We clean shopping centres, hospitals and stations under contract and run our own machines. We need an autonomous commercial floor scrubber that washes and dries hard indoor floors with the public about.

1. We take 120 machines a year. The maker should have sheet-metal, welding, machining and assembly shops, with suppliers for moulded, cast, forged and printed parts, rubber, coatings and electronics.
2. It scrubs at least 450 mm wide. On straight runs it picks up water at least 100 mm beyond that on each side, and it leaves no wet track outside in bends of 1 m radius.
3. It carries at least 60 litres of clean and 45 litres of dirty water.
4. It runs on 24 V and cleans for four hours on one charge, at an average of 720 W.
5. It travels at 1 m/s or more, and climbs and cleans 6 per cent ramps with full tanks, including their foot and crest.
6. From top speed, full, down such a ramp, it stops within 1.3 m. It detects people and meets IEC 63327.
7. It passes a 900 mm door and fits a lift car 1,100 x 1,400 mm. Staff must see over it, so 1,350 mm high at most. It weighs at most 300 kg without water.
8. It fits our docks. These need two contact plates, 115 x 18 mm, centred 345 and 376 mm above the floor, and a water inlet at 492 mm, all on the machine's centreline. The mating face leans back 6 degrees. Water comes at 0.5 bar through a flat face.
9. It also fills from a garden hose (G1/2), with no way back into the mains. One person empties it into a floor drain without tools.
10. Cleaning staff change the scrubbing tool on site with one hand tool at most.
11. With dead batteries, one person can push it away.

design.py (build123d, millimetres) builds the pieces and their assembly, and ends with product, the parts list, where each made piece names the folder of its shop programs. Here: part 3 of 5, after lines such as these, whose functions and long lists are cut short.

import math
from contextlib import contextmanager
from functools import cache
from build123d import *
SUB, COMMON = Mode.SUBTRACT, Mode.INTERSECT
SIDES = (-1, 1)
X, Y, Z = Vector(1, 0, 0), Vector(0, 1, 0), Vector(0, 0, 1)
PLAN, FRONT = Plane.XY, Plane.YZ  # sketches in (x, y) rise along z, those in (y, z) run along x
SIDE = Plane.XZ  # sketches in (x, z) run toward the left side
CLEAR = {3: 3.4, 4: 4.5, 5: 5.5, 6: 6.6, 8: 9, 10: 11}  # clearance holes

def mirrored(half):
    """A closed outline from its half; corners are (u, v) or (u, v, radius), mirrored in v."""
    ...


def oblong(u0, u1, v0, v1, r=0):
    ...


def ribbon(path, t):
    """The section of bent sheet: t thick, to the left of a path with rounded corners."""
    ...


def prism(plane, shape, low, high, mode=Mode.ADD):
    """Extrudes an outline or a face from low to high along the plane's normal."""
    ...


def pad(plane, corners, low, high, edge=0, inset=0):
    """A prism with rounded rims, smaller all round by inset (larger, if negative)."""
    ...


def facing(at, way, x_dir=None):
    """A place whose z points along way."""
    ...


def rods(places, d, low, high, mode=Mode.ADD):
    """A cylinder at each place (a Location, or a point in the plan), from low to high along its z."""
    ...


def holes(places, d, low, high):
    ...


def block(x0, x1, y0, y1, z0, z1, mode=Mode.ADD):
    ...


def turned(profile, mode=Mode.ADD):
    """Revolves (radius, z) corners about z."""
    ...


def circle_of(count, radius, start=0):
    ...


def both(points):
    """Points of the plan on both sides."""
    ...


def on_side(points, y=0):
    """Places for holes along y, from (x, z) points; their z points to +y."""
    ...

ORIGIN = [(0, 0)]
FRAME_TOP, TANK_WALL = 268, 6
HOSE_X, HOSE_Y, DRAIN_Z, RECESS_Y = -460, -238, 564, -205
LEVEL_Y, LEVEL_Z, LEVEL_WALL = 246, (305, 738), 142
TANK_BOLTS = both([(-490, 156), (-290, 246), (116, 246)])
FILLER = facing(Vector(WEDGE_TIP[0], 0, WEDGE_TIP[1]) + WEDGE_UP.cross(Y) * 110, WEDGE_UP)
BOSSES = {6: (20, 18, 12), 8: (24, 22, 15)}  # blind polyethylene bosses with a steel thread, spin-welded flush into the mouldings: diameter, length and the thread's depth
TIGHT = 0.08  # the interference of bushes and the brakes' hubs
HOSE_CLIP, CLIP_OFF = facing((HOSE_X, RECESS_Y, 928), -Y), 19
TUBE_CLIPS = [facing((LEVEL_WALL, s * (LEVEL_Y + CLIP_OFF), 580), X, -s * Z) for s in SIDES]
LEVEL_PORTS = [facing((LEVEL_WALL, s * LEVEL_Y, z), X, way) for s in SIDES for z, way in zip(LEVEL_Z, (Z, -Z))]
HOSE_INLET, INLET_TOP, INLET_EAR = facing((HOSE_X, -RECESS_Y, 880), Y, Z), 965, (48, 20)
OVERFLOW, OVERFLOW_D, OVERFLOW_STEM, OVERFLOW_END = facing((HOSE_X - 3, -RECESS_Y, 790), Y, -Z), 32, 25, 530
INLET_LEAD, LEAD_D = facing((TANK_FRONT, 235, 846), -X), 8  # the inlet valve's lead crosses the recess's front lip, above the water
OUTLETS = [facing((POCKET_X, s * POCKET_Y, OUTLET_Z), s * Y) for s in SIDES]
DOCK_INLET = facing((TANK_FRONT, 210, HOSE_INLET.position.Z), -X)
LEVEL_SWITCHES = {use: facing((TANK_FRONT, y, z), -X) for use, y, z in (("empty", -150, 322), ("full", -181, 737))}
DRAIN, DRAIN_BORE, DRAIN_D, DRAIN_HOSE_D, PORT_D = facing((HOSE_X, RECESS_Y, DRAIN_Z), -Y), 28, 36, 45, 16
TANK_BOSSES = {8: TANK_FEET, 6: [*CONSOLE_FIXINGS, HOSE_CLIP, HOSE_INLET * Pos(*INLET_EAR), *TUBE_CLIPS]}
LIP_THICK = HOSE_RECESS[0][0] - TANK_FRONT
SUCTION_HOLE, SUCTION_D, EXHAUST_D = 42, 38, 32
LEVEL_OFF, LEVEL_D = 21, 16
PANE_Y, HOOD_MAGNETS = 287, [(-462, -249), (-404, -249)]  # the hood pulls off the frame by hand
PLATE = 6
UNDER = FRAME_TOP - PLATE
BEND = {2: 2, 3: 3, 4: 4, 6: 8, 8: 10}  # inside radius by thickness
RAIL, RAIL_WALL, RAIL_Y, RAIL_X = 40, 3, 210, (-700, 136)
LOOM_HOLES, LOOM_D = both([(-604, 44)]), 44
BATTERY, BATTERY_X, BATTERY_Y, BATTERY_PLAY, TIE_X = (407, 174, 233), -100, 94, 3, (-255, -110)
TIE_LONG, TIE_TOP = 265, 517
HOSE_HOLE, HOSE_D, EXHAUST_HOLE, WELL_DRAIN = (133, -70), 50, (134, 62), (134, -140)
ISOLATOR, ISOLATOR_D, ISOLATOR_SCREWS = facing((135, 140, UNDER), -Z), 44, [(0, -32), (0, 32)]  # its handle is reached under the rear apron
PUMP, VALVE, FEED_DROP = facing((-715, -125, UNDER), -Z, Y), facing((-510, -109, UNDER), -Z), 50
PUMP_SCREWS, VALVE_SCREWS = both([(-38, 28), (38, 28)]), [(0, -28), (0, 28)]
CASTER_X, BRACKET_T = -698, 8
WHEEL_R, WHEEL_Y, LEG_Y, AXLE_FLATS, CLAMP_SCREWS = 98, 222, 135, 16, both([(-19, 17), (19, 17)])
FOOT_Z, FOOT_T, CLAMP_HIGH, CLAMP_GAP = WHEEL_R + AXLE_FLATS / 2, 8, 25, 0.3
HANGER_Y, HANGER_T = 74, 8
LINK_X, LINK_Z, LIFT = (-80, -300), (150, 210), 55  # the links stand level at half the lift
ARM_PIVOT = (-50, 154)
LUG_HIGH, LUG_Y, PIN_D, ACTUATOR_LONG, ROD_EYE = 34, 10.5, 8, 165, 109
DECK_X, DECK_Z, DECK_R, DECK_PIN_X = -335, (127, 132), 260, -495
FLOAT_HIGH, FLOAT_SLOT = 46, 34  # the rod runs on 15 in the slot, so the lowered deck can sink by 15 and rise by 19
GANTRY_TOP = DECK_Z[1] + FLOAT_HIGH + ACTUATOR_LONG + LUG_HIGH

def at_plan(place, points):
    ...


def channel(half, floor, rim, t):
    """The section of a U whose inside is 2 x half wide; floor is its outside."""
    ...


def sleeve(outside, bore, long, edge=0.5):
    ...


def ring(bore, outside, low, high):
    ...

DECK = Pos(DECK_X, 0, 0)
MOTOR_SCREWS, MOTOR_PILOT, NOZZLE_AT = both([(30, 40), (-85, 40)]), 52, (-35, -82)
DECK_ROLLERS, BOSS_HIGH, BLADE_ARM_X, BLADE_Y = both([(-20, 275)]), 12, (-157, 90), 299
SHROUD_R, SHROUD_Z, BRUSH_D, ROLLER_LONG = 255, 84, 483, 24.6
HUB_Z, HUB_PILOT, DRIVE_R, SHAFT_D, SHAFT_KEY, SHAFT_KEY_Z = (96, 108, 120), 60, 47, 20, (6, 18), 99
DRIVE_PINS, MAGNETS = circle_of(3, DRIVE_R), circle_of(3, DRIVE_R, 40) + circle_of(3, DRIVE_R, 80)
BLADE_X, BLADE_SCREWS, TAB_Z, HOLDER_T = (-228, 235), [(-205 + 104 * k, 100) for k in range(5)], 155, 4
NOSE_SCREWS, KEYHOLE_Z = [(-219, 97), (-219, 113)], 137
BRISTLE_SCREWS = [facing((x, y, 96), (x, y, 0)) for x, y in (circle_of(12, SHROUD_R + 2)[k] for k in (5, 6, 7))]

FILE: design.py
def make_deck_plate():
    with BuildPart() as plate:
        rods(ORIGIN, 2 * DECK_R, *DECK_Z)
        for x, y in DECK_ROLLERS:
            prism(PLAN, [(x - 34, y * 0.85), (x + 34, y * 0.85), (x + 18, y * 1.07, 16), (x - 18, y * 1.07, 16)], *DECK_Z)
        holes(ORIGIN, MOTOR_PILOT + 0.3, *DECK_Z)
        holes(MOTOR_SCREWS, CLEAR[8], *DECK_Z)
        holes([NOZZLE_AT], PORT_D, *DECK_Z)
    return plate.part


def make_shroud():
    with BuildPart() as shroud:
        turned(oblong(SHROUD_R, SHROUD_R + 2, SHROUD_Z, DECK_Z[0]))
        block(SHROUD_R - 5, SHROUD_R + 5, -0.25, 0.25, 0, 200, SUB)
        for s in SIDES:  # the fingers reach over the brush here, to pull it off its magnets
            prism(PLAN, [(0, 0), (66, s * 300), (-66, s * 300)], SHROUD_Z, 116, SUB)
        holes(BRISTLE_SCREWS, CLEAR[4], -3, 1)
    return shroud.part


def make_front_bristles():
    r = SHROUD_R + 2
    with BuildPart() as strip:
        turned([(r + 1, LIFT + 2), (r + 5, LIFT + 2), (r + 4, 86), (r + 4, 104), (r, 104), (r, 86)])
        prism(PLAN, [(0, 0), (-400, -400), (-400, 400)], 0, 200, COMMON)
        holes(BRISTLE_SCREWS, CLEAR[4], -1, 8)
    return strip.part


def make_deck_lug():
    x = LINK_X[1] - DECK_X
    with BuildPart() as lug:
        prism(PLAN, [(x - 42, DECK_Z[1]), (x + 30, DECK_Z[1]), (x + 15, 253, 13), (x - 15, 253, 13)], 0, HANGER_T)
        holes([(x, z + LIFT / 2) for z in LINK_Z], 8, 0, HANGER_T)
    return lug.part


LINK_LONG = math.hypot(LINK_X[0] - LINK_X[1], LIFT / 2)


def make_deck_link():
    with BuildPart() as link:
        with BuildSketch():
            with Locations((-LINK_LONG / 2, 0)):
                SlotCenterToCenter(LINK_LONG, 28)
        extrude(amount=HANGER_T)
        holes([(0, 0), (-LINK_LONG, 0)], 12, 0, HANGER_T)
    return link.part


def make_blade_arm():
    with BuildPart() as arm:
        prism(FRONT, ribbon([(170, DECK_Z[1]), (BLADE_Y, DECK_Z[1], BEND[PLATE] + PLATE), (BLADE_Y, 175)], PLATE), -19, 19)
        holes(on_side([(0, TAB_Z)]), 6, BLADE_Y - 10, BLADE_Y)
    return arm.part


def make_blade_holder():
    (x0, x1), (a, b) = BLADE_X, BLADE_ARM_X
    with BuildPart() as holder:
        prism(PLAN, [(x0, 81, 2), (x1, 81, 2), (x1, 127, 2), (b + 20, 127), (b + 20, 175, 4), (b - 20, 175, 4), (b - 20, 127), (a + 20, 127), (a + 20, 175, 4), (a - 20, 175, 4), (a - 20, 127), (x0, 127, 2)], 0, HOLDER_T)
        with BuildSketch():  # keyholes: with the two screws slack, the blade lifts off
            with Locations(*((x, (TAB_Z + 5 + KEYHOLE_Z) / 2) for x in BLADE_ARM_X)):
                SlotCenterToCenter(TAB_Z + 5 - KEYHOLE_Z, CLEAR[6], rotation=90)
        extrude(amount=HOLDER_T, mode=SUB)
        holes([(x, KEYHOLE_Z) for x in BLADE_ARM_X], 12, 0, HOLDER_T)
        holes(BLADE_SCREWS + NOSE_SCREWS, 4, 0, HOLDER_T)
    return holder.part


def make_blade_nose():  # it turns things aside from the blade's leading end
    x, z = BLADE_X[0] - NOSE_SCREWS[0][0], (NOSE_SCREWS[1][1] - NOSE_SCREWS[0][1]) / 2
    with BuildPart() as nose:
        prism(SIDE, ribbon([(x - 18, 20), (x - 3, 0, 4), (8, 0)], 2), -16, 16)
        holes([(0, -z), (0, z)], CLEAR[4], 0, 2)
    return nose.part


def blade_strip(low, high, t):
    with BuildPart() as strip:
        prism(PLAN, oblong(*BLADE_X, low, high, 2), 0, t)
        holes(BLADE_SCREWS, CLEAR[4], 0, t)
    return strip.part


def make_side_blade():
    return blade_strip(LIFT, 126, 4)


def make_blade_strip():
    return blade_strip(81, 127, 2)


def make_roller_boss():
    return sleeve(20, 6, BOSS_HIGH)


def make_roller():
    with BuildPart() as roller:
        turned([(4.1, 0), (10, 0), (10, 2), (45, 2, 5), (45, 23, 5), (12, 23), (10, ROLLER_LONG), (4.1, ROLLER_LONG)])
    return roller.part


def make_brush_motor():
    z = DECK_Z[1]
    with BuildPart() as motor:
        add(pad(PLAN, oblong(-127, 62, -62, 62, 44), z, z + 64, 4))
        rods(ORIGIN, MOTOR_PILOT, z - 5, z)
        rods([(-70, 0)], 104, z + 64, z + 206)
        rods([(-70, 0)], 110, z + 206, z + 236)
        holes([facing((x - 70, y, z + 221), (x, y, 0)) for x, y in circle_of(8, 55)], 14, -4, 2)
        holes(ORIGIN, 25.2, z - 5, z + 40)
        holes(MOTOR_SCREWS, 8, z, z + 16)
    return motor.part


def make_brush_shaft():
    with BuildPart() as shaft:
        turned([(4, HUB_Z[0] + 1), (SHAFT_D / 2 - 0.5, HUB_Z[0] + 1), (SHAFT_D / 2, HUB_Z[0] + 1.5), (SHAFT_D / 2, HUB_Z[2]), (12.5, HUB_Z[2]), (12.5, DECK_Z[1] + 40), (0, DECK_Z[1] + 40), (0, 119), (4, 119)])
        block(SHAFT_D / 2 - 3.5, SHAFT_D, -SHAFT_KEY[0] / 2, SHAFT_KEY[0] / 2, SHAFT_KEY_Z, SHAFT_KEY_Z + SHAFT_KEY[1], SUB)
    return shaft.part


def make_shaft_key():
    with BuildPart() as key:
        block(0, SHAFT_KEY[0], -SHAFT_KEY[0] / 2, SHAFT_KEY[0] / 2, 0, SHAFT_KEY[1])
    return key.part


def make_brush_hub():
    low, seat, top = HUB_Z
    r, pilot = SHAFT_D / 2, HUB_PILOT / 2
    with BuildPart() as hub:
        turned([(r, low), (pilot - 3, low), (pilot, low + 3), (pilot, seat), (64.5, seat), (65, seat + 0.5), (65, top - 0.5), (64.5, top), (r + 0.5, top), (r, top - 0.5)])
        block(0, r + 2.8, -SHAFT_KEY[0] / 2, SHAFT_KEY[0] / 2, low, top, SUB)
        holes(DRIVE_PINS, 8, seat, top)  # the heads of three cap screws drive the disc
        holes(MAGNETS, 20.1, seat, seat + 5)
    return hub.part


def make_brush_disc():
    r, seat = BRUSH_D / 2, HUB_Z[1]
    with BuildPart() as disc:
        turned([(HUB_PILOT / 2 + 0.3, 88), (r, 88), (r, 100, 3), (110, seat), (102, seat), (98, 100), (80, 100), (76, seat), (HUB_PILOT / 2 + 0.3, seat)])
        add([make_brush_plate(), make_brush_bristles()], mode=SUB)
        holes(DRIVE_PINS, 13.6, 88, seat)
        holes(DRIVE_PINS, 20, seat - 2, seat)
        holes(circle_of(8, 89), 14, 88, seat)
    return disc.part


def make_brush_plate():  # moulded into the disc; the magnets draw it up
    bore, seat = HUB_PILOT / 2 + 0.3, HUB_Z[1]
    with BuildPart() as plate:
        turned([(bore, seat - 3), (72, seat - 3), (72, seat - 1.5), (66, seat - 1.5), (66, seat), (bore, seat)])
        holes(DRIVE_PINS, 13.6, 88, seat)
        with Locations(*((x, y, seat - 1) for x, y in DRIVE_PINS)):  # lead-ins
            Cone(6.8, 9.8, 2, mode=SUB)
    return plate.part


def make_brush_bristles():  # rings of tufts
    with BuildPart() as tufts:
        turned([(105, 88), (105, 85), *(p for r in range(108, 240, 24) for p in ((r, 85), (r + 3, LIFT), (r + 21, LIFT), (r + 12, 85))), (240, 88), (200, 88), (204, 94), (146, 94), (150, 88)])
    return tufts.part


# ---------------------------------------------------------------- actuators: the rear pin lies along y at the origin
def make_actuator():
    with BuildPart() as housing:
        add(pad(PLAN, oblong(-22, 22, -22, 60, 20), 20, 45, 2))
        prism(SIDE, oblong(-10, 10, -10, 30, 9), -10, 10)
        rods(ORIGIN, 33, 45, ACTUATOR_LONG - 18)
        rods([(0, 38)], 38, 45, 105)
        holes(ORIGIN, 20.2, 46, ACTUATOR_LONG)
        holes(on_side(ORIGIN), PIN_D + 0.2, -12, 12)
    return housing.part


def make_actuator_rod():
    with BuildPart() as rod:
        turned([(0, 0), (10, 0), (10, ROD_EYE + 8), (8, ROD_EYE + 10), (0, ROD_EYE + 10)])
        holes(on_side([(0, ROD_EYE)]), PIN_D + 0.2, -12, 12)
    return rod.part


# ---------------------------------------------------------------- squeegee and its arms
ARM_HALF, ARM_TOP, KINGPIN_X, KINGPIN_D, SWING_Z, SWING_HALF = 65.5, 200, 40, 16, 145, 30
SWING = 30
SWING_FOOT = 85  # the hub reaches down through the swing arm to here: its bushes stand far apart, so the overhung squeegee turns lightly
SPRING_X, SPRING_Z = (-56, 8), 136.2
BUMP_X, BUMP_Z = 76, SWING_Z + 4
TOP_Z, WALL_Z, BAND_LOW, WALL_T, BLADE_T = (48, 56), 18, 20, 4, 4
BAND_AT = WALL_T + BLADE_T
REAR_ARC, FRONT_ARC = (-338, 643, 37), (-516, 784, 29)  # the chamber's walls: centre x, radius, half angle
KNOBS, END_ROLLERS, SPIGOT_X = both([(236, 130)]), both([(192, 352)]), 287
SUPPORT_X, SUPPORT_Y, SUPPORT_D, SUPPORT_T, SEAT_HIGH = 318, 213, 48, 4, 4
SUPPORT_Z = SUPPORT_D / 2 + 4  # the wheels reach the floor once the blades have bent by 4
ELBOW, ELBOW_RISE = facing((SPIGOT_X, 0, TOP_Z[1]), Z, (HOSE_HOLE[0] - SPIGOT_X, HOSE_HOLE[1], 0)), 20  # its outlet points at the hole in the frame, so many degrees upward
ELBOW_OUTLET, ELBOW_SEAT, CUFF_END, ELBOW_SCREWS = Pos(0, 0, 24) * Rot(0, 90 - ELBOW_RISE, 0), (32, 62), 78, both([(0, 31)])
NOTCH_ANGLES = [-24.5 + 7 * k for k in range(8)]


def make_lift_arm():
    with BuildPart() as arm:
        prism(FRONT, channel(ARM_HALF, ARM_TOP, 138, PLATE), -68, 88)
        holes(on_side([ARM_PIVOT]), 8, -80, 80)
        holes(on_side([(BUMP_X, BUMP_Z)]), 4, -80, 80)
        holes([(KINGPIN_X, 0)], KINGPIN_D + 0.2, ARM_TOP - PLATE, ARM_TOP)
    return arm.part


def make_kingpin():
    low, top, r = SWING_FOOT - 1.5, ARM_TOP + 4, KINGPIN_D / 2 - 0.02
    with BuildPart() as pin:
        turned([(4, low), (r - 1, low), (r, low + 1), (r, ARM_TOP), (12, ARM_TOP), (12, top - 0.5), (11.5, top), (0, top), (0, low + 22), (4, low + 22)])
    return pin.part


def make_spring_post():
    with BuildPart() as post:
        rods(ORIGIN, 14, SWING_Z, ARM_TOP - PLATE)
        holes(ORIGIN, 5, SWING_Z, SWING_Z + 16)
    return post.part

def make_swing_hub():
    bore, seat, long = KINGPIN_D / 2 + 1, SWING_Z + PLATE - SWING_FOOT, ARM_TOP - PLATE - 1.5 - SWING_FOOT
    with BuildPart() as hub:
        turned([(bore, 0), (14.5, 0), (15, 0.5), (15, seat), (17, seat), (17, long - 0.5), (16.5, long), (bore, long)])
    return hub.part


def make_swing_arm():
    z, r = TOP_Z[1], BEND[PLATE]
    plan = mirrored([(-2, 12, 6), (20, SWING_HALF, 20), (206, SWING_HALF, 6), (216, 148, 8), (254, 148, 8)])
    with BuildPart() as arm:
        prism(SIDE, ribbon([(-10, SWING_Z), (146, SWING_Z, r), (180, z, r + PLATE), (270, z)], PLATE), -160, 160)
        prism(PLAN, plan, 0, 200, COMMON)
        holes([(KINGPIN_X, 0)], 30.2, SWING_Z, 160)
        holes([(SPRING_X[1], 0)], 5, SWING_Z, 160)
        for x, y in KNOBS:  # open to the rear: a snagged squeegee pulls out together with its knobs, at about 200 N on a tip
            prism(PLAN, oblong(x - CLEAR[8] / 2, x + 30, y - CLEAR[8] / 2, y + CLEAR[8] / 2, 4.4), z, z + PLATE, SUB)
    return arm.part


def make_swing_stop():
    with BuildPart() as stop:
        turned([(0, -6), (2, -6), (2, 0), (7, 0), (7, 6), (0, 6)])
    return stop.part


def make_centring_spring():  # it pulls with 130 N, and draws the lifted squeegee back toward the middle, so that both its tips clear the floor
    long, d, wire = SPRING_X[1] - SPRING_X[0], 16, 2.2
    eye = d / 2 - wire - 3  # each eye bears on a pin of 6
    with BuildPart() as spring:
        rods(ORIGIN, d, eye + d / 2, long - eye - d / 2)
        holes(ORIGIN, d - 2 * wire, 0, long)
        for z, way in ((eye, 1), (long - eye, -1)):
            rods([facing((0, 0, z), Y)], d, -wire / 2, wire / 2)
            holes([facing((0, 0, z), Y)], d - 2 * wire, -wire, wire)
            block(1 - d / 2, d / 2 - 1, -wire / 2, wire / 2, z + way * (d / 2 - 1), z + way * (d / 2 + 1))
    return spring.part


def on_arc(arc, out, angle, z=0):
    """A place on a wall of the chamber, out from its inside; it faces away from the chamber."""
    way = 1 if arc is REAR_ARC else -1
    n = Vector(math.cos(math.radians(angle)), math.sin(math.radians(angle)))
    return facing(Vector(arc[0], 0, z) + n * (arc[1] + way * out), n * way)


def band_screws(arc, out):
    return [on_arc(arc, out, arc[2] * k, 35) for k in (-0.9, -0.64, -0.33, 0, 0.33, 0.64, 0.9)]


def arc_strip(arc, out, t, low, high, hole, longer=0):
    ends = [[on_arc(arc, d, k * (arc[2] + longer)).position for k in (-1, 0, 1)] for d in (out, out + t)]
    with BuildPart() as strip:
        prism(PLAN, Face(Wire([*(Edge.make_three_point_arc(*e) for e in ends), *(Edge.make_line(ends[0][k], ends[1][k]) for k in (0, 2))])), low, high)
        holes(band_screws(arc, out), hole, -1, t + 1)
    return strip.part


def make_rear_wall():
    return arc_strip(REAR_ARC, 0, WALL_T, WALL_Z, TOP_Z[0], 4, -0.6)


def make_front_wall():
    return arc_strip(FRONT_ARC, 0, WALL_T, WALL_Z, TOP_Z[0], 4)


def make_rear_blade():
    return arc_strip(REAR_ARC, WALL_T, BLADE_T, 0, TOP_Z[0] - 1, CLEAR[4], 0.5)


def make_front_blade():
    with BuildPart() as blade:
        add(arc_strip(FRONT_ARC, WALL_T, BLADE_T, 0, TOP_Z[0] - 1, CLEAR[4], 0.6))
        with Locations(*(on_arc(FRONT_ARC, WALL_T + BLADE_T / 2, a) for a in NOTCH_ANGLES)):
            Box(6, 16, 6, mode=SUB)
    return blade.part


def make_rear_band():
    return arc_strip(REAR_ARC, BAND_AT, 2, BAND_LOW, TOP_Z[0] - 1, CLEAR[4], -0.8)


def make_front_band():
    return arc_strip(FRONT_ARC, BAND_AT, 2, BAND_LOW, TOP_Z[0] - 1, CLEAR[4], -0.4)


def make_squeegee_top():
    ends = [[on_arc(arc, BAND_AT + 2, k * (arc[2] - less)).position for k in (-1, 0, 1)] for arc, less in ((REAR_ARC, 0.5), (FRONT_ARC, -0.3))]
    with BuildPart() as top:
        prism(PLAN, Face(Wire([*(Edge.make_three_point_arc(*e) for e in ends), *(Edge.make_line(ends[0][k], ends[1][k]) for k in (0, 2))])), *TOP_Z)
        for x, y in KNOBS:
            prism(PLAN, oblong(x - 16, x + 36, y - 20, y + 20, 10), *TOP_Z)
        holes([(SPIGOT_X, 0)], SUCTION_D - 4, *TOP_Z)
        holes(KNOBS, 8, *TOP_Z)
        holes(at_plan(ELBOW, ELBOW_SCREWS), 4, *TOP_Z)
        holes(END_ROLLERS, 12.2, *TOP_Z)
    return top.part


def make_roller_seat():
    low = TOP_Z[0] - TOP_Z[1]
    with BuildPart() as seat:
        turned([(3, low), (5.5, low), (6, low + 0.5), (6, 0), (9, 0), (9, SEAT_HIGH - 0.5), (8.5, SEAT_HIGH), (3, SEAT_HIGH)])
    return seat.part


def make_hose_elbow():  # screwed down on an O-ring; the hose's cuff is clipped over 30 of its outlet, behind a bead
    r, (foot, end) = SUCTION_D / 2, ELBOW_SEAT
    with BuildPart() as elbow:
        turned([(0, 0), (r - 0.2, 0), (r - 0.2, 1.5), (r + 2.5, 1.5), (r + 2.5, 0), (r + 5.5, 0), (r + 5.5, 5), (r + 2.5, 5),
                *(p for z in (9, 16, 23) for p in ((r + 2.5, z), (r + 4, z + 1.5), (r + 4, z + 2.5), (r + 2.5, z + 4))), (r + 2.5, 54, 3), (0, 54)])
        for _, y in ELBOW_SCREWS:
            prism(PLAN, oblong(-6, 6, y * 0.72, y * 1.2, 5), 0, 5)
        rods([ELBOW_OUTLET], SUCTION_D, 0, end)
        rods([ELBOW_OUTLET], SUCTION_D + 1.6, end - 7, end - 3)
        holes([ELBOW_OUTLET], SUCTION_D - 5, 0, end)
        holes(ORIGIN, SUCTION_D - 4, 0, 46)
        holes(ELBOW_SCREWS, CLEAR[4], 0, 5)
    return elbow.part


def make_hose_cuff():  # the suction hose is screwed into it
    return ring(SUCTION_D, DRAIN_HOSE_D, ELBOW_SEAT[0], CUFF_END)


def make_support_bracket():
    with BuildPart() as bracket:
        prism(PLAN, [(244, TOP_Z[1]), (281, TOP_Z[1]), (281, 20, 4), (SUPPORT_X + 12, 12, 11), (SUPPORT_X + 12, 40, 12), (292, 68, 10), (244, 68, 4)], 0, SUPPORT_T)
        with BuildSketch():
            with Locations((SUPPORT_X, SUPPORT_Z)):
                SlotCenterToCenter(8, CLEAR[6], rotation=90)  # sets the squeegee's height and level
        extrude(amount=SUPPORT_T, mode=SUB)
    return bracket.part


def make_support_wheel():
    with BuildPart() as wheel:
        turned([(4.1, 0), (8, 0), (8, 2), (SUPPORT_D / 2, 2, 4), (SUPPORT_D / 2, 23, 4), (10, 23), (8, ROLLER_LONG), (4.1, ROLLER_LONG)])
    return wheel.part


def make_knob():
    with BuildPart() as knob:
        turned([(0, -14), (4, -14), (4, 0), (10, 0), (8, 20), (0, 20)])
        add(pad(FRONT, oblong(-30, 30, 16, 62, 20), -8, 8, 5))
    return knob.part


# ---------------------------------------------------------------- standard parts
def make_screw(kind, d, long):
    with BuildPart() as screw:
        if kind == "ISO7380":
            r, high = {3: (2.85, 1.65), 4: (3.8, 2.2), 6: (5.25, 3.3), 8: (7, 4.4)}[d]
            head = [(r, 0), (r, 0.2 * high), (0.8 * r, 0.65 * high), (0.45 * r, high)]
        else:
            r, high = {4: 3.5, 6: 5, 8: 6.5}[d], d
            head = [(r, 0), (r, 0.9 * high), (0.9 * r, high)]
        turned([(0, -long), (0.4 * d, -long), (d / 2, 0.1 * d - long), (d / 2, 0), *head, (0, high)])
        with BuildSketch(PLAN.offset(high)):
            RegularPolygon(0.36 * d, 6)
        extrude(amount=-0.55 * high, mode=SUB)
    return screw.part


def make_tapping_screw(d, long):
    with BuildPart() as screw:
        turned([(0, -long), (0.1 * d, -long), (d / 2, 0.8 * d - long), (d / 2, 0), (0.95 * d, 0), (0.95 * d, 0.48 * d), (0.64 * d, 0.83 * d), (0, 0.83 * d)])
    return screw.part


# ISO 7379: shoulder and its length, thread and its length, neck and its length, head and its height
SHOULDERS = {"10x10": (10, 10, 8, 13, 6.25, 2.8, 16, 7), "10x12": (10, 12, 8, 13, 6.25, 2.8, 16, 7), "8x25": (8, 25, 6, 11, 4.6, 2.6, 13, 5.5), "6x10": (6, 10, 5, 9.5, 3.9, 2.4, 10, 4.5)}


def make_shoulder_screw(size):
    """z = 0 is the shoulder's foot."""
    d, long, thread, deep, neck, bare, head, high = SHOULDERS[size]
    top = long + high
    with BuildPart() as screw:
        turned([(0, -deep), (thread / 2, -deep), (thread / 2, -bare), (neck / 2, -bare), (neck / 2, 0), (d / 2 - 0.02, 0), (d / 2 - 0.02, long),
                (head / 2, long), (head / 2, top - 0.5), (head / 2 - 0.5, top), (0, top)])
        with BuildSketch(PLAN.offset(top)):
            RegularPolygon(0.3 * d, 6)
        extrude(amount=-0.4 * d, mode=SUB)
    return screw.part


def make_bush(bore, long):
    """z = 0 is the flange's inner face."""
    r = bore / 2
    with BuildPart() as bush:
        turned([(r + 0.02, -long), (r + 1 + TIGHT / 2, -long), (r + 1 + TIGHT / 2, 0), (r + 4, 0), (r + 4, 1), (r + 0.02, 1)])
    return bush.part


def make_boss(d):
    wide, long, deep = BOSSES[d]
    r = wide / 2
    with BuildPart() as boss:
        turned([(d / 2, 0), (r, 0), (r, 2 - long), (r - 2, -long), (0, -long), (0, -deep), (d / 2, -deep)])
    return boss.part


PIN_GRIP = 2 * (LUG_Y + PLATE) + 0.3


def make_clevis_pin():
    r = PIN_D / 2
    with BuildPart() as pin:
        turned([(0, 3), (6.5, 3), (7, 2.5), (7, 0), (r, 0), (r, -PIN_GRIP), (3.5, -PIN_GRIP), (3.5, -PIN_GRIP - 0.95), (r, -PIN_GRIP - 0.95), (r, -PIN_GRIP - 3), (3.3, -PIN_GRIP - 4), (0, -PIN_GRIP - 4)])
    return pin.part


def make_e_clip():
    with BuildPart() as clip:
        turned(oblong(3.5, 7, 0, 0.9))
        prism(PLAN, [(0, 2.6), (3, 3), (8, 4), (8, -4), (3, -3), (0, -2.6)], 0, 1, SUB)
    return clip.part


# standard, thread, width across flats, height of the hexagon and in all
NUTS = {"Nut M8": ("ISO4032", 8, 13, 6.8, 6.8), "Nut M6": ("ISO4032", 6, 10, 5.2, 5.2), "Thin nut M8": ("ISO4035", 8, 13, 4, 4), "Thin nut M5": ("ISO4035", 5, 8, 2.5, 2.5),
        "Lock nut M6": ("ISO10511", 6, 10, 5.2, 7), "Lock nut M4": ("ISO10511", 4, 7, 3.2, 5)}


def make_nut(name):
    _, d, flats, hexagon, high = NUTS[name]
    with BuildPart() as nut:
        with BuildSketch():
            RegularPolygon(flats / 2, 6, major_radius=False)
        extrude(amount=hexagon)
        rods(ORIGIN, 0.9 * flats, 0, high)
        holes(ORIGIN, d, 0, high)
    return nut.part


def make_round(d, long):
    with BuildPart() as part:
        rods(ORIGIN, d, 0, long)
    return part.part


def make_tie_rod():
    with BuildPart() as rod:
        rods(ORIGIN, 8, -TIE_LONG, 0)
    return rod.part

# ---------------------------------------------------------------- catalogue units: caster, stop button and key switch
CASTER_D = 100  # wheel diameter
CASTER_W = 40  # tread width
CASTER_H = 128  # total height, floor to plate top
CASTER_PL = 100  # plate length
CASTER_PW = 85  # plate width
CASTER_PT = 3  # plate thickness
CASTER_HX = 80  # bolt holes apart, along the plate's length
CASTER_HY = 60  # bolt holes apart, along its width
CASTER_HOLE = 9  # bolt hole
CASTER_OFF = 38  # axle behind the swivel axis
CASTER_HUB = 44  # hub length, between the fork's legs
CASTER_AXLE = 10  # axle bolt
CASTER_T = 2.5  # fork sheet thickness
CASTER_RACE = 64  # diameter of the swivel bearing
CASTER_RH = 10  # height of the swivel bearing


def make_caster_plate():
    with BuildPart() as plate:
        with Locations((0, 0, -CASTER_PT / 2)):
            Box(CASTER_PL, CASTER_PW, CASTER_PT)
        fillet(plate.edges().filter_by(Axis.Z), 2.5 * CASTER_PT)
        with GridLocations(CASTER_HX, CASTER_HY, 2, 2):
            Hole(CASTER_HOLE / 2)
        with Locations((0, 0, -CASTER_PT)):  # upper ball race
            Cone(0.36 * CASTER_RACE, 0.46 * CASTER_RACE, 0.45 * CASTER_RH, rotation=(180, 0, 0), align=(Align.CENTER, Align.CENTER, Align.MIN))
        floor = CASTER_PT + CASTER_RH + CASTER_T
        with Locations((0, 0, -floor / 2 - 0.2)):  # king pin, riveted under the fork
            Cylinder(CASTER_AXLE / 2 + 1, floor + 0.4 - CASTER_PT)
        with Locations((0, 0, -floor - 0.2)):
            Cone(0.8 * CASTER_AXLE + 1, 0.6 * CASTER_AXLE, 0.3 * CASTER_AXLE, rotation=(180, 0, 0), align=(Align.CENTER, Align.CENTER, Align.MIN))
        Cylinder(0.8 * CASTER_AXLE, CASTER_PT, mode=Mode.SUBTRACT)  # the pin's head lies sunk in the plate
    return plate.part


def make_caster_fork():
    top, axle = -CASTER_PT - CASTER_RH, CASTER_D / 2 - CASTER_H
    with BuildPart() as fork:
        with BuildSketch(Plane.YZ):  # bent sheet: a crown and two legs
            with Locations((0, top - CASTER_H)):
                RectangleRounded(CASTER_HUB + 2 * CASTER_T, 2 * CASTER_H, 2.5 * CASTER_T)
                RectangleRounded(CASTER_HUB, 2 * CASTER_H - 2 * CASTER_T, 1.5 * CASTER_T, mode=Mode.SUBTRACT)
        extrude(amount=2 * CASTER_D, both=True)
        with BuildSketch(Plane.XZ):  # outline from the side
            with Locations((-CASTER_OFF, axle)):
                Circle(1.3 * CASTER_AXLE)
            with Locations((0, top - CASTER_RH / 2)):
                Rectangle(CASTER_RACE, CASTER_RH)
            make_hull()
        extrude(amount=CASTER_D, both=True, mode=Mode.INTERSECT)
        with Locations((0, 0, top)):  # lower ball race
            Cone(CASTER_RACE / 2, 0.46 * CASTER_RACE, 0.5 * CASTER_RH, align=(Align.CENTER, Align.CENTER, Align.MIN))
        with Locations((0, 0, top)):
            Cylinder(CASTER_AXLE / 2 + 1.1, 3 * CASTER_RH, mode=Mode.SUBTRACT)
        with Locations(Location((-CASTER_OFF, 0, axle), (90, 0, 0))):
            Cylinder(CASTER_AXLE / 2, CASTER_HUB + 2 * CASTER_T + 1.6 * CASTER_AXLE)
        for side in (-1, 1):  # bolt head and nut
            with BuildSketch(Plane((-CASTER_OFF, side * (CASTER_HUB / 2 + CASTER_T), axle), (1, 0, 0), (0, side, 0))):
                RegularPolygon(0.8 * CASTER_AXLE, 6, major_radius=False)
            extrude(amount=0.65 * CASTER_AXLE)
    return fork.part


def make_caster_wheel():
    with BuildPart() as wheel:
        with Locations(Location((-CASTER_OFF, 0, CASTER_D / 2 - CASTER_H), (90, 0, 0))):
            Cylinder(CASTER_D / 2, CASTER_W)
        fillet(wheel.edges().filter_by(GeomType.CIRCLE), 0.16 * CASTER_W)
        for side in (-1, 1):
            with Locations(Location((-CASTER_OFF, side * CASTER_W / 2, CASTER_D / 2 - CASTER_H), (90, 0, 0))):
                Cylinder(0.38 * CASTER_D, 0.06 * CASTER_W, mode=Mode.SUBTRACT)  # the rim lies in from the tread
                Cylinder(0.33 * CASTER_D, 0.6 * CASTER_W, mode=Mode.SUBTRACT)
        with Locations(Location((-CASTER_OFF, 0, CASTER_D / 2 - CASTER_H), (90, 0, 0))):
            Cylinder(0.9 * CASTER_AXLE + 2, CASTER_HUB - 0.4)
            Cylinder(CASTER_AXLE / 2 + 0.1, 2 * CASTER_HUB, mode=Mode.SUBTRACT)
    return wheel.part


STOP_D = 22  # threaded body in the hole
STOP_COLLAR = 29.5  # collar diameter
STOP_COLLAR_H = 11  # collar height
STOP_HEAD = 40  # mushroom head diameter
STOP_HEAD_H = 19  # head height
STOP_RISE = 39  # head's top above the panel, without a key
STOP_TRAVEL = 5  # travel to the latch
STOP_KEY_D = 0  # lock barrel in the head, 0 for twist release
STOP_PANEL = 2  # panel thickness that it is drawn for
STOP_MAX_PANEL = 5  # thickest panel
STOP_NUT = 29  # fixing ring diameter
STOP_NUT_H = 6  # fixing ring height
STOP_DEEP = 47  # depth behind the panel's front, without solder tabs
STOP_BLOCK_W = 10  # width of one contact block
STOP_BLOCK_L = 38  # length of the contact blocks
STOP_BLOCKS = 2  # contact blocks side by side
STOP_SCREW = 5.5  # head of a terminal screw, turned from behind (0: solder tabs)
STOP_TERM_W = 0  # solder tab's width (0: screw terminals)
STOP_TERM_T = 0  # solder tab's thickness
STOP_TERM_L = 0  # solder tab's length


def make_stop_body():
    with BuildPart() as body:
        Cylinder(STOP_COLLAR / 2, STOP_COLLAR_H, align=(Align.CENTER, Align.CENTER, Align.MIN))
        fillet(body.edges().group_by(Axis.Z)[-1], 1.2)
        Cylinder(STOP_D / 2, STOP_MAX_PANEL + STOP_NUT_H + 2, rotation=(180, 0, 0), align=(Align.CENTER, Align.CENTER, Align.MIN))
        with Locations((0, 0, STOP_COLLAR_H)):
            Cylinder(0.41 * STOP_D + 0.15, 2 * STOP_TRAVEL + 2, mode=Mode.SUBTRACT)  # the head's stem slides here
    return body.part


def make_stop_head():
    with BuildPart() as head:
        with Locations((0, 0, STOP_RISE - STOP_HEAD_H / 2)):
            Cylinder(STOP_HEAD / 2, STOP_HEAD_H)
        fillet(head.edges().group_by(Axis.Z)[-1], 0.5 * STOP_HEAD_H)
        fillet(head.edges().group_by(Axis.Z)[0], 1.5)
        with Locations((0, 0, STOP_COLLAR_H - 0.8)):
            Cylinder(0.41 * STOP_D, STOP_RISE - STOP_COLLAR_H - 2, align=(Align.CENTER, Align.CENTER, Align.MIN))
        if STOP_KEY_D:
            with Locations((0, 0, STOP_RISE - 1)):
                Cylinder(STOP_KEY_D / 2, 5, align=(Align.CENTER, Align.CENTER, Align.MIN))
            with Locations((0, 0, STOP_RISE + 4)):
                Box(2, 0.55 * STOP_KEY_D, 6, mode=Mode.SUBTRACT)  # keyway
        else:
            with BuildSketch(Plane.XY.offset(STOP_RISE)):  # arrows that show the way to turn
                for a in (0, 120, 240):
                    SlotArc(CenterArc((0, 0), 0.19 * STOP_HEAD, a, 60), 0.035 * STOP_HEAD)
                    with Locations(Location((0.19 * STOP_HEAD * math.cos(math.radians(a)), 0.19 * STOP_HEAD * math.sin(math.radians(a)), 0), (0, 0, a + 30))):
                        RegularPolygon(0.07 * STOP_HEAD, 3)
            extrude(amount=-0.7, mode=Mode.SUBTRACT)
    return head.part


def make_stop_nut():
    with BuildPart() as nut:
        with Locations((0, 0, -STOP_PANEL - STOP_NUT_H / 2)):
            Cylinder(STOP_NUT / 2, STOP_NUT_H)
            with PolarLocations(STOP_NUT / 2, 12):
                Cylinder(0.05 * STOP_NUT, STOP_NUT_H, mode=Mode.SUBTRACT)
            Cylinder(STOP_D / 2, STOP_NUT_H, mode=Mode.SUBTRACT)
    return nut.part


def make_stop_contacts():
    top = -STOP_MAX_PANEL - STOP_NUT_H - 2
    with BuildPart() as contacts:
        with Locations((0, 0, top - 3)):
            Box(STOP_COLLAR, STOP_COLLAR, 6)  # coupling on the body's end
        fillet(contacts.edges().filter_by(Axis.Z), 2)
        with Locations((0, 0, (top - 6 - STOP_DEEP) / 2)):
            with GridLocations(STOP_BLOCK_W, 0, STOP_BLOCKS, 1):
                Box(STOP_BLOCK_W - 0.3, STOP_BLOCK_L, STOP_DEEP + top - 6)
        if STOP_SCREW:
            with GridLocations(STOP_BLOCK_W, STOP_BLOCK_L, STOP_BLOCKS, 2):
                with Locations((0, 0, 8 - STOP_DEEP)):
                    Box(4.5, 12, 4.5, mode=Mode.SUBTRACT)  # the wire goes in at the block's end
            with GridLocations(STOP_BLOCK_W, STOP_BLOCK_L - 10, STOP_BLOCKS, 2):
                with Locations((0, 0, -STOP_DEEP)):
                    Cylinder(STOP_SCREW / 2 + 0.5, 6, mode=Mode.SUBTRACT)
                with Locations((0, 0, 2.2 - STOP_DEEP)):
                    Cylinder(STOP_SCREW / 2, 2.4)  # terminal screw, sunk
                with Locations((0, 0, 1 - STOP_DEEP)):
                    Box(STOP_SCREW, 1, 1.6, mode=Mode.SUBTRACT)
        else:
            with Locations((0, 0, -STOP_DEEP - STOP_TERM_L / 2)):
                with GridLocations(STOP_BLOCK_W, STOP_BLOCK_L - 1.6 * STOP_TERM_W, STOP_BLOCKS, 2):
                    Box(STOP_TERM_W, STOP_TERM_T, STOP_TERM_L)
    return contacts.part


KEY_BEZEL = 30  # bezel diameter
KEY_RIM = 9  # bezel height above the panel
KEY_FACE = 19  # diameter of the turning part in the bezel
KEY_TALL = 42  # highest point above the panel
KEY_DRAWN = 45
KEY_PANEL = 2  # panel thickness that the nut is drawn for
KEY_BLOCKS = 1  # contact blocks, side by side
KEY_DEPTH = 45  # depth behind the panel's front, without wires


def make_key_head():
    with BuildPart() as head:
        with Locations((0, 0, KEY_RIM / 2)):
            Cylinder(KEY_BEZEL / 2, KEY_RIM)
        chamfer(head.edges().group_by(Axis.Z)[-1], 1.5)
        with Locations((0, 0, -8)):
            Cylinder(11, 16)  # M22 barrel through the panel
        with Locations((0, 11.5, -0.4 * KEY_PANEL)):
            Box(3, 2.4, 0.8 * KEY_PANEL)  # lug that sits in the hole's notch
        with Locations((0, 0, KEY_RIM / 2 + 1)):
            Cylinder(KEY_FACE / 2 + 0.15, KEY_RIM - 2, mode=Mode.SUBTRACT)  # pocket for the turning part
        with Locations((0, 0, -9)):
            Cylinder(8, 14, mode=Mode.SUBTRACT)
        add(ring(21.1, 23, -14.6, -12.9), mode=Mode.SUBTRACT)  # groove for the contacts' carrier
    return head.part


def make_key_nut():
    with BuildPart() as nut:
        with Locations((0, 0, -KEY_PANEL - 2.5)):
            Cylinder(14.3, 5)
            Cylinder(11, 5, mode=Mode.SUBTRACT)
            with PolarLocations(14.6, 12):
                Cylinder(1.2, 5, mode=Mode.SUBTRACT)  # grips for the ring spanner
    return nut.part


def make_key_lock():
    with BuildPart() as lock:
        with Locations((0, 0, KEY_RIM / 2 + 1.75)):
            Cylinder(KEY_FACE / 2, KEY_RIM - 0.5)
        chamfer(lock.edges().group_by(Axis.Z)[-1], 0.6)
        with Locations((0, 0, (KEY_RIM + KEY_TALL) / 2 - 6)):
            Box(2, 8, KEY_TALL - KEY_RIM - 12)  # the key's blade
        with BuildSketch(Plane.YZ):
            with Locations((0, KEY_TALL - 10)):
                RectangleRounded(24, 20, 7)
            with Locations((0, KEY_TALL - 5)):
                Circle(2.5, mode=Mode.SUBTRACT)  # for a key ring
        extrude(amount=1, both=True)
    return lock.part.rotate(Axis.Z, KEY_DRAWN)


def make_key_contacts():
    deep = KEY_DEPTH - 20
    with BuildPart() as block:
        with Locations((0, 0, -16)):
            Box(30, 34, 8)  # carrier, which snaps on the barrel
        with Locations((0, 0, -14)):
            Cylinder(11.05, 4, mode=Mode.SUBTRACT)
        turned([(11.1, -14.5), (10.6, -14.5), (11.1, -13)])
        with Locations((0, 0, -20 - deep / 2)):
            with GridLocations(20, 1, KEY_BLOCKS, 1):
                Box(9.8, 40, deep)
        with Locations((0, 0, -KEY_DEPTH)):
            with GridLocations(20, 30, KEY_BLOCKS, 2):
                Cylinder(3.3, 8, mode=Mode.SUBTRACT)
        with Locations((0, 0, -KEY_DEPTH + 3)):
            with GridLocations(20, 30, KEY_BLOCKS, 2):
                Cylinder(2.9, 2)  # terminal screws
                with Locations((0, 0, -1)):
                    Box(5, 0.8, 1.2, mode=Mode.SUBTRACT)
        with Locations((0, 0, -KEY_DEPTH + 8)):
            with GridLocations(20, 40, KEY_BLOCKS, 2):
                Box(5, 8, 4, mode=Mode.SUBTRACT)  # wire entries
    return block.part


CASTER_HOLES = both([(s * CASTER_HX / 2, CASTER_HY / 2) for s in SIDES])

# ---------------------------------------------------------------- the copies, in the order in which they go in
# Each screw in steel or aluminium that has no lock nut takes medium threadlocker, which also seals the threads of the wheel caps.
PLACES, BODIES, JOINS, STEPS = {}, {"frame": []}, [], [[]]
HOME = Location()
SCREW_NAMES = {"ISO4762": "Cap screw", "ISO7380": "Button screw"}
SCREWS = {}


def put(piece, places=HOME, way=None, travel=40, body="frame", join=None, step=True, **words):
    """Places copies of a piece. They come from way, or each along its own z; join is (kind, copy, ...)."""
    names = []
    for place in places if isinstance(places, list) else [places]:
        PLACES.setdefault(piece, []).append(place)
        names.append(name := f"{piece}-{len(PLACES[piece])}")
        BODIES.setdefault(body, []).append(name)
        JOINS.extend([name, other, join[0]] for other in (join[1:] if join else ()))
        if not step:
            STEPS[-1][-1]["put"].append(name)
        elif not STEPS[-1]:
            STEPS[-1].append({"put": [name]})
        else:
            come = [round(v, 4) for v in (way or place.z_axis.direction)]
            if len(names) > 1 and STEPS[-1][-1].get("from") == come:
                STEPS[-1][-1]["put"].append(name)
            else:
                STEPS[-1].append({"put": [name], **(words or {"from": come, "travel": travel})})
    return names if isinstance(places, list) else names[0]


def screw(kind, d, long, places, body="frame", travel=0, **words):
    SCREWS[name := f"{SCREW_NAMES[kind]} M{d}x{long}"] = (kind, d, long)
    return put(name, places, travel=travel or long + 2, body=body, **words)


def on_plastic(long, places):
    """M6 screws with washers."""
    put("Washer M6", places, travel=10)
    screw("ISO7380", 6, long, lifted(places, 1.6))


@contextmanager
def aside(name, way=None, travel=100, **words):
    """What is put in here is built on the bench, and then goes in as one."""
    STEPS.append([])
    yield
    steps = STEPS.pop()
    first = not STEPS[-1]
    STEPS[-1] += [{"group": name, "steps": steps}, {"put": ["@" + name], **({} if first else words or {"from": [round(v, 4) for v in way], "travel": travel})}]


def upright(y, t=0, s=-1):
    """For flat pieces drawn in (x, z), t thick: their inner face lies y from the middle, on side s."""
    return Location(SIDE.offset(y if s < 0 else -y - t))


def lifted(places, z):
    return [p * Pos(0, 0, z) for p in places]


def down(points, z):
    return [facing((x, y, z), -Z) for x, y in points]


def up(points, z, base=HOME):
    return [base * Pos(x, y, z) for x, y in points]


def reversed_at(places, z):
    """Places at depth z that face the other way."""
    return [p * Pos(0, 0, z) * Rot(180, 0, 0) for p in places]


def grommets(piece, places, wall, body="frame"):
    return put(piece, places, travel=12, body=body, join=("snap", wall))


def pivot(place, plate, nut, body, nut_way=(), size="10x10", **words):
    """A shoulder screw in a tapped plate, locked by a nut behind it."""
    put(f"Shoulder screw {size}", place, travel=27, body=body, **words)
    put(nut, reversed_at([place], -plate), body=body, path=[list(place.z_axis.direction * (plate - 13.5)), *nut_way])


def welded_in(bosses, shell, body="frame"):
    for d, places in bosses.items():
        put(f"Tank boss M{d}", places, travel=25, body=body, join=("weld", shell))


def port(piece, place, wall, travel):
    """A fitting in its grommet."""
    put(piece, place, travel=travel, join=("press", *grommets("Port grommet", [place], wall)))


def lugs(piece, x, z, turn, body, on, way):
    return put(piece, [Pos(x, 0, z) * Rot(0, turn, 0) * upright(LUG_Y, PLATE, s) for s in SIDES], way, body=body, join=("weld", on))


def clevis_pin(x, z, body, **words):
    place = facing((x, LUG_Y + PLATE, z), Y)
    put("Clevis pin", place, travel=45, body=body, **words)
    put("E-clip", place * Pos(0, 0, -PIN_GRIP - 0.92), -X, 16, body)


ARM_PIN = Vector(ARM_PIVOT[0], 0, ARM_TOP + LUG_HIGH)
ARM_STROKE = 18
ARM_ANCHOR = Vector(ARM_PIN.X - ACTUATOR_LONG - ARM_STROKE - 1, 0, UNDER - LUG_HIGH)
DECK_PIN, DECK_ANCHOR = Vector(DECK_PIN_X, 0, DECK_Z[1] + FLOAT_HIGH), Vector(DECK_PIN_X, 0, GANTRY_TOP - LUG_HIGH)

# the frame: MIG welded in a jig, then powder coated
with aside("frame"):
    plate = put("Frame plate")
    rails = put("Rail", [facing((RAIL_X[0], s * RAIL_Y, UNDER - RAIL / 2), X) for s in SIDES], -Z, 60, join=("weld", plate))
    put("Cross tube", facing((-552, RAIL / 2 - RAIL_Y, UNDER - RAIL / 2), Y), -Z, 60, join=("weld", plate, *rails))
    put("Caster bracket", Pos(CASTER_X, 0, 0), -Z, 60, join=("weld", plate))
    lugs("Actuator lug", ARM_ANCHOR.X, UNDER, 180, "frame", plate, -Z)
    hangers = put("Hanger", [upright(HANGER_Y, HANGER_T, s) for s in SIDES], -Z, 60, join=("weld", plate))
    feet = []
    for s in SIDES:
        leg = put("Wheel leg", Pos(0, s * LEG_Y, FOOT_Z + FOOT_T), -Z, 60, join=("weld", plate))
        feet.append(put("Leg foot", Pos(0, s * LEG_Y, FOOT_Z), -Z, join=("weld", leg)))
    with aside("gantry", Z):
        gantry = put("Gantry", Pos(DECK_PIN_X, 0, 0), join=("weld", plate))
        lugs("Actuator lug", DECK_PIN_X, GANTRY_TOP, 180, "frame", gantry, -Z)
    aprons = [put("Left apron", HOME, -Y, join=("weld", plate)), put("Right apron", HOME, Y, join=("weld", plate))]
    rear_apron = put("Rear apron", HOME, X, join=("weld", plate))

TIES = [(x, 0) for x in TIE_X]
put("Tie rod", up(TIES, TIE_TOP))
put("Nut M8", down(TIES, UNDER))
grommets("Frame grommet", up(LOOM_HOLES, FRAME_TOP) + down([EXHAUST_HOLE], UNDER), plate)
grommets("Hose grommet", down([HOSE_HOLE], UNDER), plate)
battery_tray = put("Battery tray", Pos(BATTERY_X, 0, FRAME_TOP), travel=260)
put("Isolator body", ISOLATOR, -Z, 80)
put("Isolator handle", ISOLATOR, body="isolator", step=False)
screw("ISO7380", 4, 10, up(ISOLATOR_SCREWS, 4, ISOLATOR))

# squeegee arms
for s, hanger in zip(SIDES, hangers):
    put("Link bush", facing((ARM_PIVOT[0], s * HANGER_Y, ARM_PIVOT[1]), -s * Y), travel=10, join=("press", hanger))  # its flange faces the arm, with 1.5 of play
with aside("squeegee arms", -Z, 200):
    lift_arm = put("Lift arm", body="lift arm")
    put("Kingpin", Pos(KINGPIN_X, 0, 0), Z, 130, "lift arm", ("weld", lift_arm))
    put("Spring post", Pos(SPRING_X[0], 0, 0), -Z, 70, "lift arm", ("weld", lift_arm))
    lugs("Arm lug", ARM_PIN.X, ARM_TOP, 0, "lift arm", lift_arm, Z)
    swing_stops = put("Swing stop", [facing((BUMP_X, s * ARM_HALF, BUMP_Z), -s * Y) for s in SIDES], travel=10, body="lift arm")
    with aside("swing arm", -Z, 130):
        swing_arm = put("Swing arm", body="swing")
        swing_hub = put("Swing hub", Pos(KINGPIN_X, 0, SWING_FOOT), Z, 80, "swing", ("weld", swing_arm))
        put("Swing bush", [Pos(KINGPIN_X, 0, ARM_TOP - PLATE - 1.5), facing((KINGPIN_X, 0, SWING_FOOT), -Z)], travel=15, body="swing", join=("press", swing_hub))
    put("End washer", down([(KINGPIN_X, 0)], SWING_FOOT - 1.5), body="lift arm")
    screw("ISO4762", 8, 20, down([(KINGPIN_X, 0)], SWING_FOOT - 6.5), "lift arm")
    spring = put("Centring spring", facing((SPRING_X[0], 0, SPRING_Z), X, Y), -Z, body="lift arm")
    for x, body in zip(SPRING_X, ("lift arm", "swing")):
        put("Shoulder screw 6x10", down([(x, 0)], SWING_Z), travel=25, body=body)
    put("Thin nut M5", Pos(SPRING_X[1], 0, SWING_Z + PLATE), body="swing", path=[[0, 0, 8], [0, 35, 0], [-120, 0, 0]])
for s in SIDES:
    pivot(facing((ARM_PIVOT[0], s * (ARM_HALF + PLATE), ARM_PIVOT[1]), s * Y), PLATE, "Nut M8", "lift arm", [[0, 0, -120]], "10x12")
ARM_WAY = (ARM_PIN - ARM_ANCHOR).normalized()
with aside("squeegee actuator", turn={"at": list(ARM_PIN), "axis": [0, -1, 0], "angle": 16}, path=[[-60, 0, -17], [0, 0, -200]]):
    put("Squeegee actuator", facing(ARM_ANCHOR, ARM_WAY, Y.cross(ARM_WAY)), body="squeegee actuator")
    put("Squeegee actuator rod", facing(ARM_PIN - ARM_WAY * ROD_EYE, ARM_WAY, Y.cross(ARM_WAY)), body="squeegee rod", step=False)
clevis_pin(ARM_ANCHOR.X, ARM_ANCHOR.Z, "frame")
clevis_pin(ARM_PIN.X, ARM_PIN.Z, "lift arm", path=[[0, 39, 0], [0, 0, -20], [180, 0, 0], [0, 0, -20], [200, 0, 0]])

# deck actuator
with aside("deck actuator", -Z, 250):
    put("Deck actuator", facing(DECK_ANCHOR, -Z, -X), body="deck actuator")
    put("Deck actuator rod", facing(DECK_PIN + Z * ROD_EYE, -Z, -X), body="deck rod", step=False)
clevis_pin(DECK_ANCHOR.X, DECK_ANCHOR.Z, "frame")

# body tank and water feed
with aside("body tank", Z, 280):
    tank = put("Body tank")
    welded_in(TANK_BOSSES, tank)
    put("Drain sleeve", DRAIN, travel=70, join=("weld", tank))
    for piece, place, travel in zip(("Strainer", "Drain tap", "Hose barb"), (*OUTLETS, DOCK_INLET), (110, 110, 40)):
        port(piece, place, tank, travel)
    for place in LEVEL_SWITCHES.values():
        port("Level switch", place, tank, 65)
    put("Filler cap", FILLER, join=("snap", tank))
    for s, ports, clip in zip(SIDES, (LEVEL_PORTS[:2], LEVEL_PORTS[2:]), TUBE_CLIPS):
        seats = grommets("Port grommet", ports, tank)
        with aside(f"level tube {'left' if s < 0 else 'right'}", X):
            tube = put("Level tube", Pos(LEVEL_WALL + LEVEL_OFF, s * LEVEL_Y, LEVEL_Z[0] + 12))
            put("Tube clip", clip, Z, 170)
            for place, seat in zip(ports, seats):
                put("Level elbow", place, -place.x_axis.direction, join=("press", tube, seat))
    grommets("Lead grommet", [INLET_LEAD, *reversed_at([INLET_LEAD], -LIP_THICK)], tank)
    seats = grommets("Port grommet", [HOSE_INLET], tank)
    with aside("inlet", Y, 80):
        put("Inlet valve", HOSE_INLET, join=("press", *seats))
        put("Inlet coupling", Pos(HOSE_X, LEVEL_OFF - RECESS_Y, INLET_TOP), travel=15)
    seats = grommets("Overflow grommet", [OVERFLOW], tank)
    with aside("overflow", Y, 80):
        spill = put("Overflow elbow", OVERFLOW, join=("press", *seats))
        put("Overflow hose", OVERFLOW * facing((0, 0, LEVEL_OFF), X), join=("press", spill))
    on_plastic(16, lifted([*TUBE_CLIPS, HOSE_INLET * Pos(*INLET_EAR)], 4))
    hose_clip = put("Hose clip", HOME, -Y, 80)
    on_plastic(16, lifted([HOSE_CLIP], 6))
screw("ISO4762", 8, 16, down(TANK_BOLTS, UNDER), travel=150)
with aside("strainer window", -Y, 60):
    hood = put("Strainer hood")
    put("Strainer pane", HOME, -Y, join=("glue", hood))
    JOINS.extend([magnet, plate, "magnet"] for magnet in put("Hood magnet", up(HOOD_MAGNETS, FRAME_TOP), -Z, 10, join=("glue", hood)))
put("Pump", PUMP, travel=100)
put("Water valve", VALVE, travel=100)
screw("ISO7380", 4, 8, up(PUMP_SCREWS, 4, PUMP) + up(VALVE_SCREWS, 4, VALVE), travel=150)

# brush deck
LINKS = {f"{level} {side} link": (s, z) for level, z in zip(("lower", "upper"), LINK_Z) for side, s in zip(("left", "right"), SIDES)}
LINK_FACE = HANGER_Y + HANGER_T
with aside("deck", -Z, 300):
    deck = put("Deck plate", DECK, body="deck")
    shroud = put("Shroud", DECK, -Z, 50, "deck", ("weld", deck))
    put("Deck lug", [DECK * upright(HANGER_Y, HANGER_T, s) for s in SIDES], Z, body="deck", join=("weld", deck))
    lugs("Float lug", DECK_PIN_X, DECK_Z[1], 0, "deck", deck, Z)
    put("Blade arm", [DECK * Location((x, 0, 0), (0, 0, turn)) for x in BLADE_ARM_X for turn in (0, 180)], Z, body="deck", join=("weld", deck))
    put("Roller boss", up(DECK_ROLLERS, DECK_Z[1], DECK), body="deck", join=("weld", deck))
    nozzle = DECK * Pos(*NOZZLE_AT, DECK_Z[1])
    put("Hose barb", nozzle, body="deck", join=("press", *grommets("Port grommet", [nozzle], deck, "deck")))
    with aside("brush motor", Z, 60):
        put("Brush motor", DECK, body="deck")
        put("Brush shaft", DECK, body="brush", step=False)
    screw("ISO7380", 8, 20, [DECK * p for p in down(MOTOR_SCREWS, DECK_Z[0])], "deck")
    put("Shaft key", DECK * Pos(SHAFT_D / 2 - 3.5, 0, SHAFT_KEY_Z), X, 10, "brush")
    with aside("brush hub", -Z, 50):
        hub = put("Brush hub", DECK, body="brush")
        screw("ISO4762", 8, 12, [DECK * p for p in down(DRIVE_PINS, HUB_Z[1])], "brush")
        magnets = put("Disc magnet", up(MAGNETS, HUB_Z[1], DECK), -Z, body="brush", join=("glue", hub))
    put("End washer", down([(DECK_X, 0)], HUB_Z[0]), body="brush")
    screw("ISO4762", 8, 20, down([(DECK_X, 0)], HUB_Z[0] - 5), "brush")
    put("Front bristles", DECK, -X, body="deck")
    screw("ISO7380", 4, 12, [DECK * p * Pos(0, 0, 4) for p in BRISTLE_SCREWS], "deck")
    put("Lock nut M4", reversed_at([DECK * p for p in BRISTLE_SCREWS], -2.03), travel=8, body="deck")
    for k, (s, place) in enumerate(zip(SIDES, up(DECK_ROLLERS, DECK_Z[1] + BOSS_HIGH, DECK))):
        put("Roller", place * Pos(0, 0, 0.2), body=f"deck roller {k + 1}")
        put("Shoulder screw 8x25", place, body="deck")
        with aside(f"blade holder {k + 1}", s * Y, 40):
            put("Blade holder", DECK * upright(BLADE_Y, HOLDER_T, s), body="deck")
            put("Blade nose", facing((DECK_X + NOSE_SCREWS[0][0], s * BLADE_Y, (NOSE_SCREWS[0][1] + NOSE_SCREWS[1][1]) / 2), -s * Y), body="deck")
            screw("ISO7380", 4, 6, [facing((DECK_X + x, s * (BLADE_Y - 2), z), -s * Y) for x, z in NOSE_SCREWS], "deck")
        screw("ISO7380", 6, 10, [facing((DECK_X + x, s * (BLADE_Y + HOLDER_T), TAB_Z), s * Y) for x in BLADE_ARM_X], "deck")
        put("Side blade", DECK * upright(BLADE_Y + HOLDER_T, 4, s), s * Y, body="deck")
        put("Blade strip", DECK * upright(BLADE_Y + HOLDER_T + 4, 2, s), s * Y, body="deck")
        screw("ISO7380", 4, 10, [facing((DECK_X + x, s * (BLADE_Y + HOLDER_T + 6), z), s * Y) for x, z in BLADE_SCREWS], "deck")
    for name, (s, z) in LINKS.items():
        place = facing((LINK_X[0], s * (LINK_FACE + 1.5), z), s * Y, Vector(LINK_X[0] - LINK_X[1], 0, -LIFT / 2))
        with aside(name, s * Y, 20):
            link = put("Deck link", place, body=name)
            put("Link bush", [place * Pos(x, 0, 0) * Rot(180, 0, 0) for x in (0, -LINK_LONG)], travel=12, body=name, join=("press", link))
        pivot(facing((LINK_X[1], s * LINK_FACE, z + LIFT / 2), s * Y), HANGER_T, "Thin nut M8", "deck", [[60, 0, 0], [0, 0, 120]])
for s, z in LINKS.values():
    pivot(facing((LINK_X[0], s * LINK_FACE, z), s * Y), HANGER_T, "Thin nut M8", "frame", [[-35, 0, 0], [0, 0, 184 - z], [0, s * 150, 0], [0, 0, -250]], path=[[0, s * 30, 0], [0, 0, -250]])
clevis_pin(DECK_PIN.X, DECK_PIN.Z, "deck", path=[[0, 110, 0], [-150, 0, 0], [0, 0, -200]])
